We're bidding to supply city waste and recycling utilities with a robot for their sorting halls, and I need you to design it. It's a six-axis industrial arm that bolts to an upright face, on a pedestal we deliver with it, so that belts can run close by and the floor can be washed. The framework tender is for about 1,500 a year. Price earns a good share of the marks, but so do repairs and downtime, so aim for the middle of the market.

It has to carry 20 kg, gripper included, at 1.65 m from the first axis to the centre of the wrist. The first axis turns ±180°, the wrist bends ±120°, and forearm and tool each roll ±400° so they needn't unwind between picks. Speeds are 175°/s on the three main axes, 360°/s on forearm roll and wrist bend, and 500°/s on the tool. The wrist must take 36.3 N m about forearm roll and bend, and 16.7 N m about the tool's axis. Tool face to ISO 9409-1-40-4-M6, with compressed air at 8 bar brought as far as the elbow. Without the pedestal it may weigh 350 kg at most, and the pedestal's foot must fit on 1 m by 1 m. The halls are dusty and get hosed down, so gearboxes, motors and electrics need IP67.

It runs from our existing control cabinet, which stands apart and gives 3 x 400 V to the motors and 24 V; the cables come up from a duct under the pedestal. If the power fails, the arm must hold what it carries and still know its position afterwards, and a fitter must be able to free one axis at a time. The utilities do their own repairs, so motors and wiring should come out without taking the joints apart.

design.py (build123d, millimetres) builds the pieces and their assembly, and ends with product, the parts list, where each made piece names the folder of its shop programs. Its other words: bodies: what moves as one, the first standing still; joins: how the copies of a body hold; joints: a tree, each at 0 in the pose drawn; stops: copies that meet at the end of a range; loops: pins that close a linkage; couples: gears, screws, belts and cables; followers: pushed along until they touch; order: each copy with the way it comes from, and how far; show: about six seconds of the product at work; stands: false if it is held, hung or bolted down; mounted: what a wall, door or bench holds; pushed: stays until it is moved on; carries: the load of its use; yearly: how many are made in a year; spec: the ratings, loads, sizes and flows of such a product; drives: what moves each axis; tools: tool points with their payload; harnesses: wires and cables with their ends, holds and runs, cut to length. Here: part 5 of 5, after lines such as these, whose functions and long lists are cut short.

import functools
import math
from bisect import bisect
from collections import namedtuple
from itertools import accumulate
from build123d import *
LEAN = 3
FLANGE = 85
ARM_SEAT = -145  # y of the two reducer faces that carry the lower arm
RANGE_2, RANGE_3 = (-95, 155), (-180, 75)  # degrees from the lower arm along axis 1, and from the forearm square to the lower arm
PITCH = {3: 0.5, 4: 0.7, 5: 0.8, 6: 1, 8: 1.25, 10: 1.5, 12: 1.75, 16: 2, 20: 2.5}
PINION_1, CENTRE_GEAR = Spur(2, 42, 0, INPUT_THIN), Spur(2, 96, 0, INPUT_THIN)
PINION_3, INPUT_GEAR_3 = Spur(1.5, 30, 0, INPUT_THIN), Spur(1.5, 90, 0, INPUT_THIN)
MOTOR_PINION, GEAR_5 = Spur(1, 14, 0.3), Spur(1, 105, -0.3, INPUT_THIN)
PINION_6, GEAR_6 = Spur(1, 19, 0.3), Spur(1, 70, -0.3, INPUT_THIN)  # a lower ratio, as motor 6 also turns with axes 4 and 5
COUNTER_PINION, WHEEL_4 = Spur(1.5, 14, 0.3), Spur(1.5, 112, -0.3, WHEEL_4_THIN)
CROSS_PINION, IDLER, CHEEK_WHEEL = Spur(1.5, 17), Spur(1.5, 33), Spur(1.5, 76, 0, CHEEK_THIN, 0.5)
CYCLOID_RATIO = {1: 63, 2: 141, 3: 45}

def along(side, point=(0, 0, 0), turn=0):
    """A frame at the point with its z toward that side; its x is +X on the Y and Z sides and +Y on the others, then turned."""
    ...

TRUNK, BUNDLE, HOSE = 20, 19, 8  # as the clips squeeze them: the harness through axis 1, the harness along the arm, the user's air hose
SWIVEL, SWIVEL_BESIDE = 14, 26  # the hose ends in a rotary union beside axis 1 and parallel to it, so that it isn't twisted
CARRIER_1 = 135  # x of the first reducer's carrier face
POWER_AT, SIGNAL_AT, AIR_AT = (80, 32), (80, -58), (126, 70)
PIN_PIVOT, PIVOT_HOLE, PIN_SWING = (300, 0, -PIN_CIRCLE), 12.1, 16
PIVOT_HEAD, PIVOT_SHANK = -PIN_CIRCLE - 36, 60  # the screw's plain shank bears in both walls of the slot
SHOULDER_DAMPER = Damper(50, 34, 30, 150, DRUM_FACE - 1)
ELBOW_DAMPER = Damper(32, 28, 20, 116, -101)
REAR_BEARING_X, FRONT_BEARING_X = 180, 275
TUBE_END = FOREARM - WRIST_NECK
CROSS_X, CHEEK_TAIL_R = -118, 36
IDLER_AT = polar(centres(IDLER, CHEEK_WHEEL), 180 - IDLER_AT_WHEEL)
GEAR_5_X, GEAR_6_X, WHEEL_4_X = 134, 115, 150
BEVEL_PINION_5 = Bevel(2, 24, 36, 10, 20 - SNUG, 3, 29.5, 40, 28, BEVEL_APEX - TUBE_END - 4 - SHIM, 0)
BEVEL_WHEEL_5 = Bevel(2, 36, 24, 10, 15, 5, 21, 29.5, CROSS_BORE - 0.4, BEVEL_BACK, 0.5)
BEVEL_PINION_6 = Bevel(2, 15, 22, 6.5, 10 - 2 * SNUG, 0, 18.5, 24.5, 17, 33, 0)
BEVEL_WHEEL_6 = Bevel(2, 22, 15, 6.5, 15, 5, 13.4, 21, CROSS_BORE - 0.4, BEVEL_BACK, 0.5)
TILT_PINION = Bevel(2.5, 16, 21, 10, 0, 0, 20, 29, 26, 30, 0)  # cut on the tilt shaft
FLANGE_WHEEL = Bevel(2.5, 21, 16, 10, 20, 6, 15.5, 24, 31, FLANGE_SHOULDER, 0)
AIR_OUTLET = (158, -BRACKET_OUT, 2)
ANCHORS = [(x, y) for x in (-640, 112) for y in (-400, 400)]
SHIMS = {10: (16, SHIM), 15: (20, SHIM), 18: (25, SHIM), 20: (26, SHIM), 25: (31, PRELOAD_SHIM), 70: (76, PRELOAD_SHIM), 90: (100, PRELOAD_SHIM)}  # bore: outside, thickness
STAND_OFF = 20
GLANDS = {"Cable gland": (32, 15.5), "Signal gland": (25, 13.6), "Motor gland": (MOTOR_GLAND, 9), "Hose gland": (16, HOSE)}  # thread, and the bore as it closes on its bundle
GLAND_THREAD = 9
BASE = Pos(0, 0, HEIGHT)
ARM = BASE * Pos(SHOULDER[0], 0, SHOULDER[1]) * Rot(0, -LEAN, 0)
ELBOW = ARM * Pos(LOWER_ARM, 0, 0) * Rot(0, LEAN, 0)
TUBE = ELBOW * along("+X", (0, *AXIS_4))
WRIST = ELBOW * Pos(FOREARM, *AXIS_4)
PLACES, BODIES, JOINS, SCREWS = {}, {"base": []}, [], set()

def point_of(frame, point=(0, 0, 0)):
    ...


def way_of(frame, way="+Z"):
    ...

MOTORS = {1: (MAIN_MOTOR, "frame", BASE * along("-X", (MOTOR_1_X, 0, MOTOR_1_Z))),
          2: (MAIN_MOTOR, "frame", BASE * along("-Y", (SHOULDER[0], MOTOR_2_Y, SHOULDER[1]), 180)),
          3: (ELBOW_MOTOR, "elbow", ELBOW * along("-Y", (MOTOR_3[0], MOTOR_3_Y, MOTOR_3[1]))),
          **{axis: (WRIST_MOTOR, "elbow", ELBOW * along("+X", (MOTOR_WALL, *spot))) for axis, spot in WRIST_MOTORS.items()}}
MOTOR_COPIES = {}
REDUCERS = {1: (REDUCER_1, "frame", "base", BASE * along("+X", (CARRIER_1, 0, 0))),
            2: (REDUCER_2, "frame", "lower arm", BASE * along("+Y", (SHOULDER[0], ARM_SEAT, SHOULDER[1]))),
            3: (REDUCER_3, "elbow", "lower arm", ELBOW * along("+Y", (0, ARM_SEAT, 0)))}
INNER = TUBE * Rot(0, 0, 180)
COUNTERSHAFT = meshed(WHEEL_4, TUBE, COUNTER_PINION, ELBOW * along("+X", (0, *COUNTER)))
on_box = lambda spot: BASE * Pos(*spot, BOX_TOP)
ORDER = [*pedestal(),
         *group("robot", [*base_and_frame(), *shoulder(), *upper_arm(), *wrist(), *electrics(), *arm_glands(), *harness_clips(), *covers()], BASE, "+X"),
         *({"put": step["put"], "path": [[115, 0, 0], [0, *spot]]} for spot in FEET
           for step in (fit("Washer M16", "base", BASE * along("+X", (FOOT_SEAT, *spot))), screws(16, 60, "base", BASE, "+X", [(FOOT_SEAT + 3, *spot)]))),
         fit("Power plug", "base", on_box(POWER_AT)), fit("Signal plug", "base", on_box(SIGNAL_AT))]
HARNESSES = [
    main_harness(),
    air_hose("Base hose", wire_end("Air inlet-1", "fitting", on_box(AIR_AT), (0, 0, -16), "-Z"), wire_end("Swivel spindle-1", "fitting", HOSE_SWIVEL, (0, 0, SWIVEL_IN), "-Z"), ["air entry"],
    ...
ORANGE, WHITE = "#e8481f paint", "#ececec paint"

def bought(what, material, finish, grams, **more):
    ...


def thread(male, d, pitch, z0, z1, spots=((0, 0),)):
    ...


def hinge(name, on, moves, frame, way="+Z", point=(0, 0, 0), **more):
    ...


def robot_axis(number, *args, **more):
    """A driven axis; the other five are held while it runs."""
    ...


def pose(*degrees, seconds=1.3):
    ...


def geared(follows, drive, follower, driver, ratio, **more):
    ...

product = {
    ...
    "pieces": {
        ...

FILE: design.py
        **{f"Circlip {d}": bought(f"external circlip DIN471 {d} x {thickness}", "spring steel", "blackened steel", d / 20, flexible=True) for d, thickness in ((10, 1), (18, 1.2))},
        **{f"Dowel {size}": {"bought": f"ISO2338 {size}"} for size in ("4x12", "6x16", "8x20")},
        **{f"End washer {size}": bought(f"heavy washer M{size}, {outside} x {size / 2:g}", "steel", "zinc steel", 2 * size) for size, outside in ((6, 25), (8, 30))},
        "Pivot screw": bought(f"shoulder screw ISO7379 12 x {PIVOT_SHANK}, M10, class 12.9", "steel", "blackened steel", 77, threads=thread(True, 10, 1.5, 0, -16)),
        "Washer M8": {"bought": "ISO7089 M8", "finish": "blackened steel"},
        "Wave washer": bought("wave washer for ball bearings 22 x 27.5 x 0.3, 3 high when free, 30 N as fitted", "spring steel", "oiled spring steel", 0.5, flexible=True),
        "Washer M16": {"bought": "ISO7089 M16"},
        "Spring pin": bought("heavy coiled spring pin 3 x 16", "spring steel", "oiled spring steel", 0.5),
        **{f"Shim {d}": bought(f"shim washer {d} x {outside} x {thickness}, in steps of 0.02", "steel", "bright steel", round((outside ** 2 - d ** 2) * thickness / 160, 1)) for d, (outside, thickness) in SHIMS.items()},
        "Bearing spacer": bought("supporting washer 20 x 26 x 3, hardened, in steps of 0.01", "hardened steel", "bright steel", 5),
        "Idler washer": bought("thrust washer 25 x 35 x 4, bronze", "bronze", "bronze", 16),
        "Bush": bought("wrapped bush 10 x 12 x 10, PTFE-lined", "bronze", "bronze", 2.6),
        "Thrust washer": bought("thrust washer 10 x 17 x 1, bronze, with oil grooves", "bronze", "bronze", 1),
        "End cap": bought("sealing end cap 60 x 7, NBR", "rubber NBR", "black rubber", 20),
        "Oil plug": bought("screw plug DIN908 M12x1.5 with sealing washer", "steel", "blackened steel", 14, threads=thread(True, 12, 1.5, 0, -12)),
        "Blanking cap": bought("push-in blanking cap for a 50 mm hole", "rubber EPDM", "black rubber", 30),
        **{name: bought(f"polyurethane stop buffer {size.width} x {size.height} x {size.thick} on a steel plate, 92 Shore A", "polyurethane", "black plastic", grams)
           for name, size, grams in (("Damper", SHOULDER_DAMPER, 90), ("Elbow damper", ELBOW_DAMPER, 36))},
        "Bumper": bought("polyurethane stop buffer 56 x 22 x 16 on a steel plate", "polyurethane", "black plastic", 35),
        "Lifting eye": bought("lifting eye bolt DIN580 M20", "steel", WHITE, 450, threads=thread(True, 20, PITCH[20], 0, -30)),
        "Anchor bolt": bought("floor anchor M20 with nut and washer", "steel", "blackened steel", 210),
        **{f"P-clip {d}": bought(f"P-clip {d} mm, rubber-lined steel, M5", "zinc steel", ORANGE if d in (BUNDLE, HOSE) else "zinc steel", d // 2) for d in (TRUNK, BUNDLE, SWIVEL, HOSE)},
        "Stand-off": bought("hexagon standoff M3 x 20, male and female", "brass", "brass", 4, threads=thread(True, 3, 0.5, 0, -6) + thread(False, 3, 0.5, STAND_OFF, STAND_OFF - 7)),
        "Battery": bought("primary back-up battery AA 3.6 V 2.6 Ah", "steel", "blue plastic", 17),
        "Battery holder": bought("panel-mount battery holder for one AA cell, M20 x 1, IP67", "PA6", "black plastic", 14, threads=thread(True, 20, 1, 0, -8) + thread(True, 20, 1, 3, 9)),
        "Battery cap": bought("screw cap M20 x 1 with O-ring and contact, IP67", "PA6", "black plastic", 4, threads=thread(False, 20, 1, 3, 11)),
        "Button boot": bought("push-button sealing boot 10 mm", "silicone", "black rubber", 1),
        "Power socket": bought("heavy-duty connector size 16 B, 32 poles, 16 A, 500 V, with gasket", "aluminium", "#a9adb0 paint", 160),
        "Power plug": bought("heavy-duty connector size 16 B, 32 poles, 16 A, 500 V, with gasket", "aluminium", "#a9adb0 paint", 260),
        "Signal socket": bought("circular connector M23, 12 poles, with angled plug", "zinc", "nickel", 45, threads=thread(True, 20, 1.5, 0, -10)),
        "Signal plug": bought("circular connector M23, 12 poles, with angled plug", "zinc", "black plastic", 70),
        "Air inlet": bought("push-in bulkhead fitting 8 mm, M14 x 1", "brass", "nickel", 25, threads=thread(True, 14, 1, 0, -8)),
        **{name: bought("push-in rotary union 8 mm, straight, on ball bearings, 10 bar", "brass", "nickel", grams) for name, grams in (("Hose swivel", 22), ("Swivel spindle", 18))},
        "Air outlet": bought("push-in elbow union 8 mm with M6 stud", "brass", "nickel", 25, threads=thread(True, 6, 1, 0, -6)),
        **{name: bought(f"brass {'' if bore == HOSE else 'barrier '}cable gland M{size} x 1.5 with O-ring, IP68", "brass", "nickel", 2 * size, threads=thread(True, size, 1.5, 0, -GLAND_THREAD))
           for name, (size, bore) in GLANDS.items()},
        "Cable bushing": bought("split cable grommet 60 mm, for 19 and 7 mm cables", "rubber", "#e0e0e0 rubber", 50),
    },
    "bodies": BODIES,
    "joins": JOINS,

    "joints": [
        # On this pedestal the controller keeps the stretched arm off floor and column, which it would meet from 105 degrees of axis 2; only the full range is listed
        robot_axis(1, "base", "frame", BASE, "+X", (CARRIER_1 + 30, 0, 0), range=[-180, 180]),
        robot_axis(2, "frame", "lower arm", ARM, "+Y", (0, ARM_SEAT, 0), range=[end + LEAN for end in RANGE_2]),
        robot_axis(3, "lower arm", "elbow", ELBOW, "+Y", (0, ARM_SEAT, 0), range=[end + 90 - LEAN for end in RANGE_3]),
        robot_axis(4, "elbow", "forearm", TUBE, point=(0, 0, FRONT_BEARING_X), range=[-400, 400]),
        robot_axis(5, "forearm", "tilt body", WRIST, "+Y", range=[-120, 120]),
        robot_axis(6, "tilt body", "flange", WRIST, "+X", (FLANGE, 0, 0), range=[-400, 400]),
        hinge("stop pin", "frame", "stop pin", BASE, point=PIN_PIVOT, range=[-PIN_SWING, PIN_SWING]),
        *(hinge(f"rotor {axis}", body, f"rotor {axis}", place) for axis, (_, body, place) in MOTORS.items()),
        hinge("centre gear", "frame", "centre gear", REDUCERS[1][3], point=(0, 0, 60)),
        hinge("input gear 3", "elbow", "input gear 3", REDUCERS[3][3], point=(0, 0, 50)),
        hinge("countershaft", "elbow", "countershaft", COUNTERSHAFT, point=(0, 0, GEAR_5_X)),
        *(hinge(f"gear {axis}", "elbow", f"gear {axis}", TUBE, point=(0, 0, x + 5)) for axis, x in ((5, GEAR_5_X), (6, GEAR_6_X))),
        *(hinge(f"shaft {axis}", "forearm", f"shaft {axis}", TUBE, point=(0, 0, TUBE_END)) for axis in (5, 6)),
        *(hinge(f"{name} {axis}", "forearm", f"{name} {axis}", WRIST, "+Y", (u, way * 62, -way * v)) for name, (u, v) in (("cross shaft", (CROSS_X, 0)), ("idler", IDLER_AT)) for axis, way in ((5, 1), (6, -1))),
        hinge("wheel 6", "forearm", "wheel 6", WRIST, "+Y", (0, -62, 0)),
        hinge("tilt shaft", "tilt body", "tilt shaft", WRIST, "+Y", (0, -45, 0)),
    ],
    # Three keys tie a gear that meshes on one link to a shaft that runs in the next: through them motor 5 turns with axis 4, and motor 6 with axes 4 and 5.
    "loops": [
        {"between": ["tilt shaft", "wheel 6"], "at": point_of(WRIST, (10, -64, 0)), "axis": way_of(WRIST, "+Y")},
        {"between": ["shaft 5", "gear 5"], "at": point_of(TUBE, (9, 0, GEAR_5_X + 8)), "axis": way_of(TUBE)},
        {"between": ["shaft 6", "gear 6"], "at": point_of(INNER, (5, 0, GEAR_6_X + 7)), "axis": way_of(TUBE)},
    ],
    "couples": [
        geared("centre gear", "axis 1", "Reducer 1 input gear-1", "Reducer 1 carrier-1", CYCLOID_RATIO[1], unit=True),
        geared("rotor 1", "centre gear", "Pinion 1-1", "Reducer 1 input gear-1", CENTRE_GEAR.teeth / PINION_1.teeth),  # 144:1 in all
        geared("rotor 2", "axis 2", "Reducer 2 input gear-1", "Reducer 2 carrier-1", -CYCLOID_RATIO[2], unit=True),
        geared("input gear 3", "axis 3", "Reducer 3 input gear-1", "Reducer 3 carrier-1", -CYCLOID_RATIO[3], unit=True),
        geared("rotor 3", "input gear 3", "Pinion 3-1", "Reducer 3 input gear-1", INPUT_GEAR_3.teeth / PINION_3.teeth),  # 135:1
        geared("countershaft", "axis 4", "Countershaft-1", "Wheel 4-1", -WHEEL_4.teeth / COUNTER_PINION.teeth),
        geared("rotor 4", "countershaft", "Short pinion-1", "Large input gear-1", -GEAR_5.teeth / MOTOR_PINION.teeth),  # 60:1
        geared("idler 5", "axis 5", "Idler-2", "Wheel 5-1", -CHEEK_WHEEL.teeth / IDLER.teeth),
        geared("cross shaft 5", "idler 5", "Cross shaft-2", "Idler-2", -IDLER.teeth / CROSS_PINION.teeth),
        geared("shaft 5", "cross shaft 5", "Bevel pinion 5-1", "Bevel wheel 5-1", BEVEL_WHEEL_5.teeth / BEVEL_PINION_5.teeth),
        geared("rotor 5", "gear 5", "Long pinion-1", "Large input gear-2", -GEAR_5.teeth / MOTOR_PINION.teeth),  # 50:1
        geared("tilt shaft", "axis 6", "Tilt shaft-1", "Flange bevel wheel-1", FLANGE_WHEEL.teeth / TILT_PINION.teeth),
        geared("idler 6", "wheel 6", "Idler-1", "Wheel 6-1", -CHEEK_WHEEL.teeth / IDLER.teeth),
        geared("cross shaft 6", "idler 6", "Cross shaft-1", "Idler-1", -IDLER.teeth / CROSS_PINION.teeth),
        geared("shaft 6", "cross shaft 6", "Bevel pinion 6-1", "Bevel wheel 6-1", -BEVEL_WHEEL_6.teeth / BEVEL_PINION_6.teeth),
        geared("rotor 6", "gear 6", "Pinion 6-1", "Small input gear-1", -GEAR_6.teeth / PINION_6.teeth),  # 32:1
    ],
    "followers": [{"joint": "stop pin", "between": ["Stop pin-1", "Base-1"], "pushed": True}],  # the lug tips the pin, so that a full turn is left
    "stops": [{"joint": "stop pin", "at": way * PIN_SWING, "between": ["Stop pin-1", "Frame-1"]} for way in (-1, 1)],
    # Teeth and bearings, not the motors, set the torques of axes 5 and 6. Motor 6 turns with axis 4 as well as with axis 5
    "drives": [{"joint": f"axis {axis}", "by": list(MOTOR_COPIES[axis][1:]), "rated": rated, "peak": peak, "speed": speed, "brake": True, **more} for axis, rated, peak, speed, more in (
        (1, 1500, 3000, 175, {}), (2, 1550, 3800, 175, {}), (3, 560, 1400, 175, {}), (4, 90, 180, 360, {}), (5, 50, 80, 360, {"with": "axis 4"}), (6, 22, 34, 500, {"with": "axis 5"}))],
    "tools": [{"on": "Tool flange-1", "at": point_of(WRIST, (FLANGE, 0, 0)), "payload_kg": 20}],
    "harnesses": HARNESSES,
    "order": ORDER,
    "show": [pose(0, -80, 0, 0, 40, 0), pose(35, -15, 50, 90, -80, 180), pose(0, 50, 78, 0, -38, 400), pose(-35, 25, 30, -90, 60, 180), pose(0, 0, 0, 0, 0, 0)],
    "stands": False,
    "mounted": ["Sole plate-1", *(f"Anchor bolt-{k + 1}" for k in range(len(ANCHORS)))],
    "carries": [{"on": ["Tool flange-1"], "newtons": 200}],
    "spec": {"grams": 272000 + 590000,
             "ip": 67,  # of gearboxes, motors, elbow and connector box; the hollows of base and lower arm are open to the air
             "mates": [["Tool flange-1", "PCD 40"]],
             "flows": [{"of": "air", "bar": 8, "bore": 4,  # the user's air, by its hose from the connector box to the elbow
                        "in": point_of(on_box(AIR_AT), (0, 0, 15)), "out": point_of(ELBOW * along("-Y", AIR_OUTLET), (0, 0, 23))}],
             "loads": [{"joint": f"axis {axis}", "newton_metres": torque} for axis, torque in ((4, 36.3), (5, 36.3), (6, 16.7))]},
}
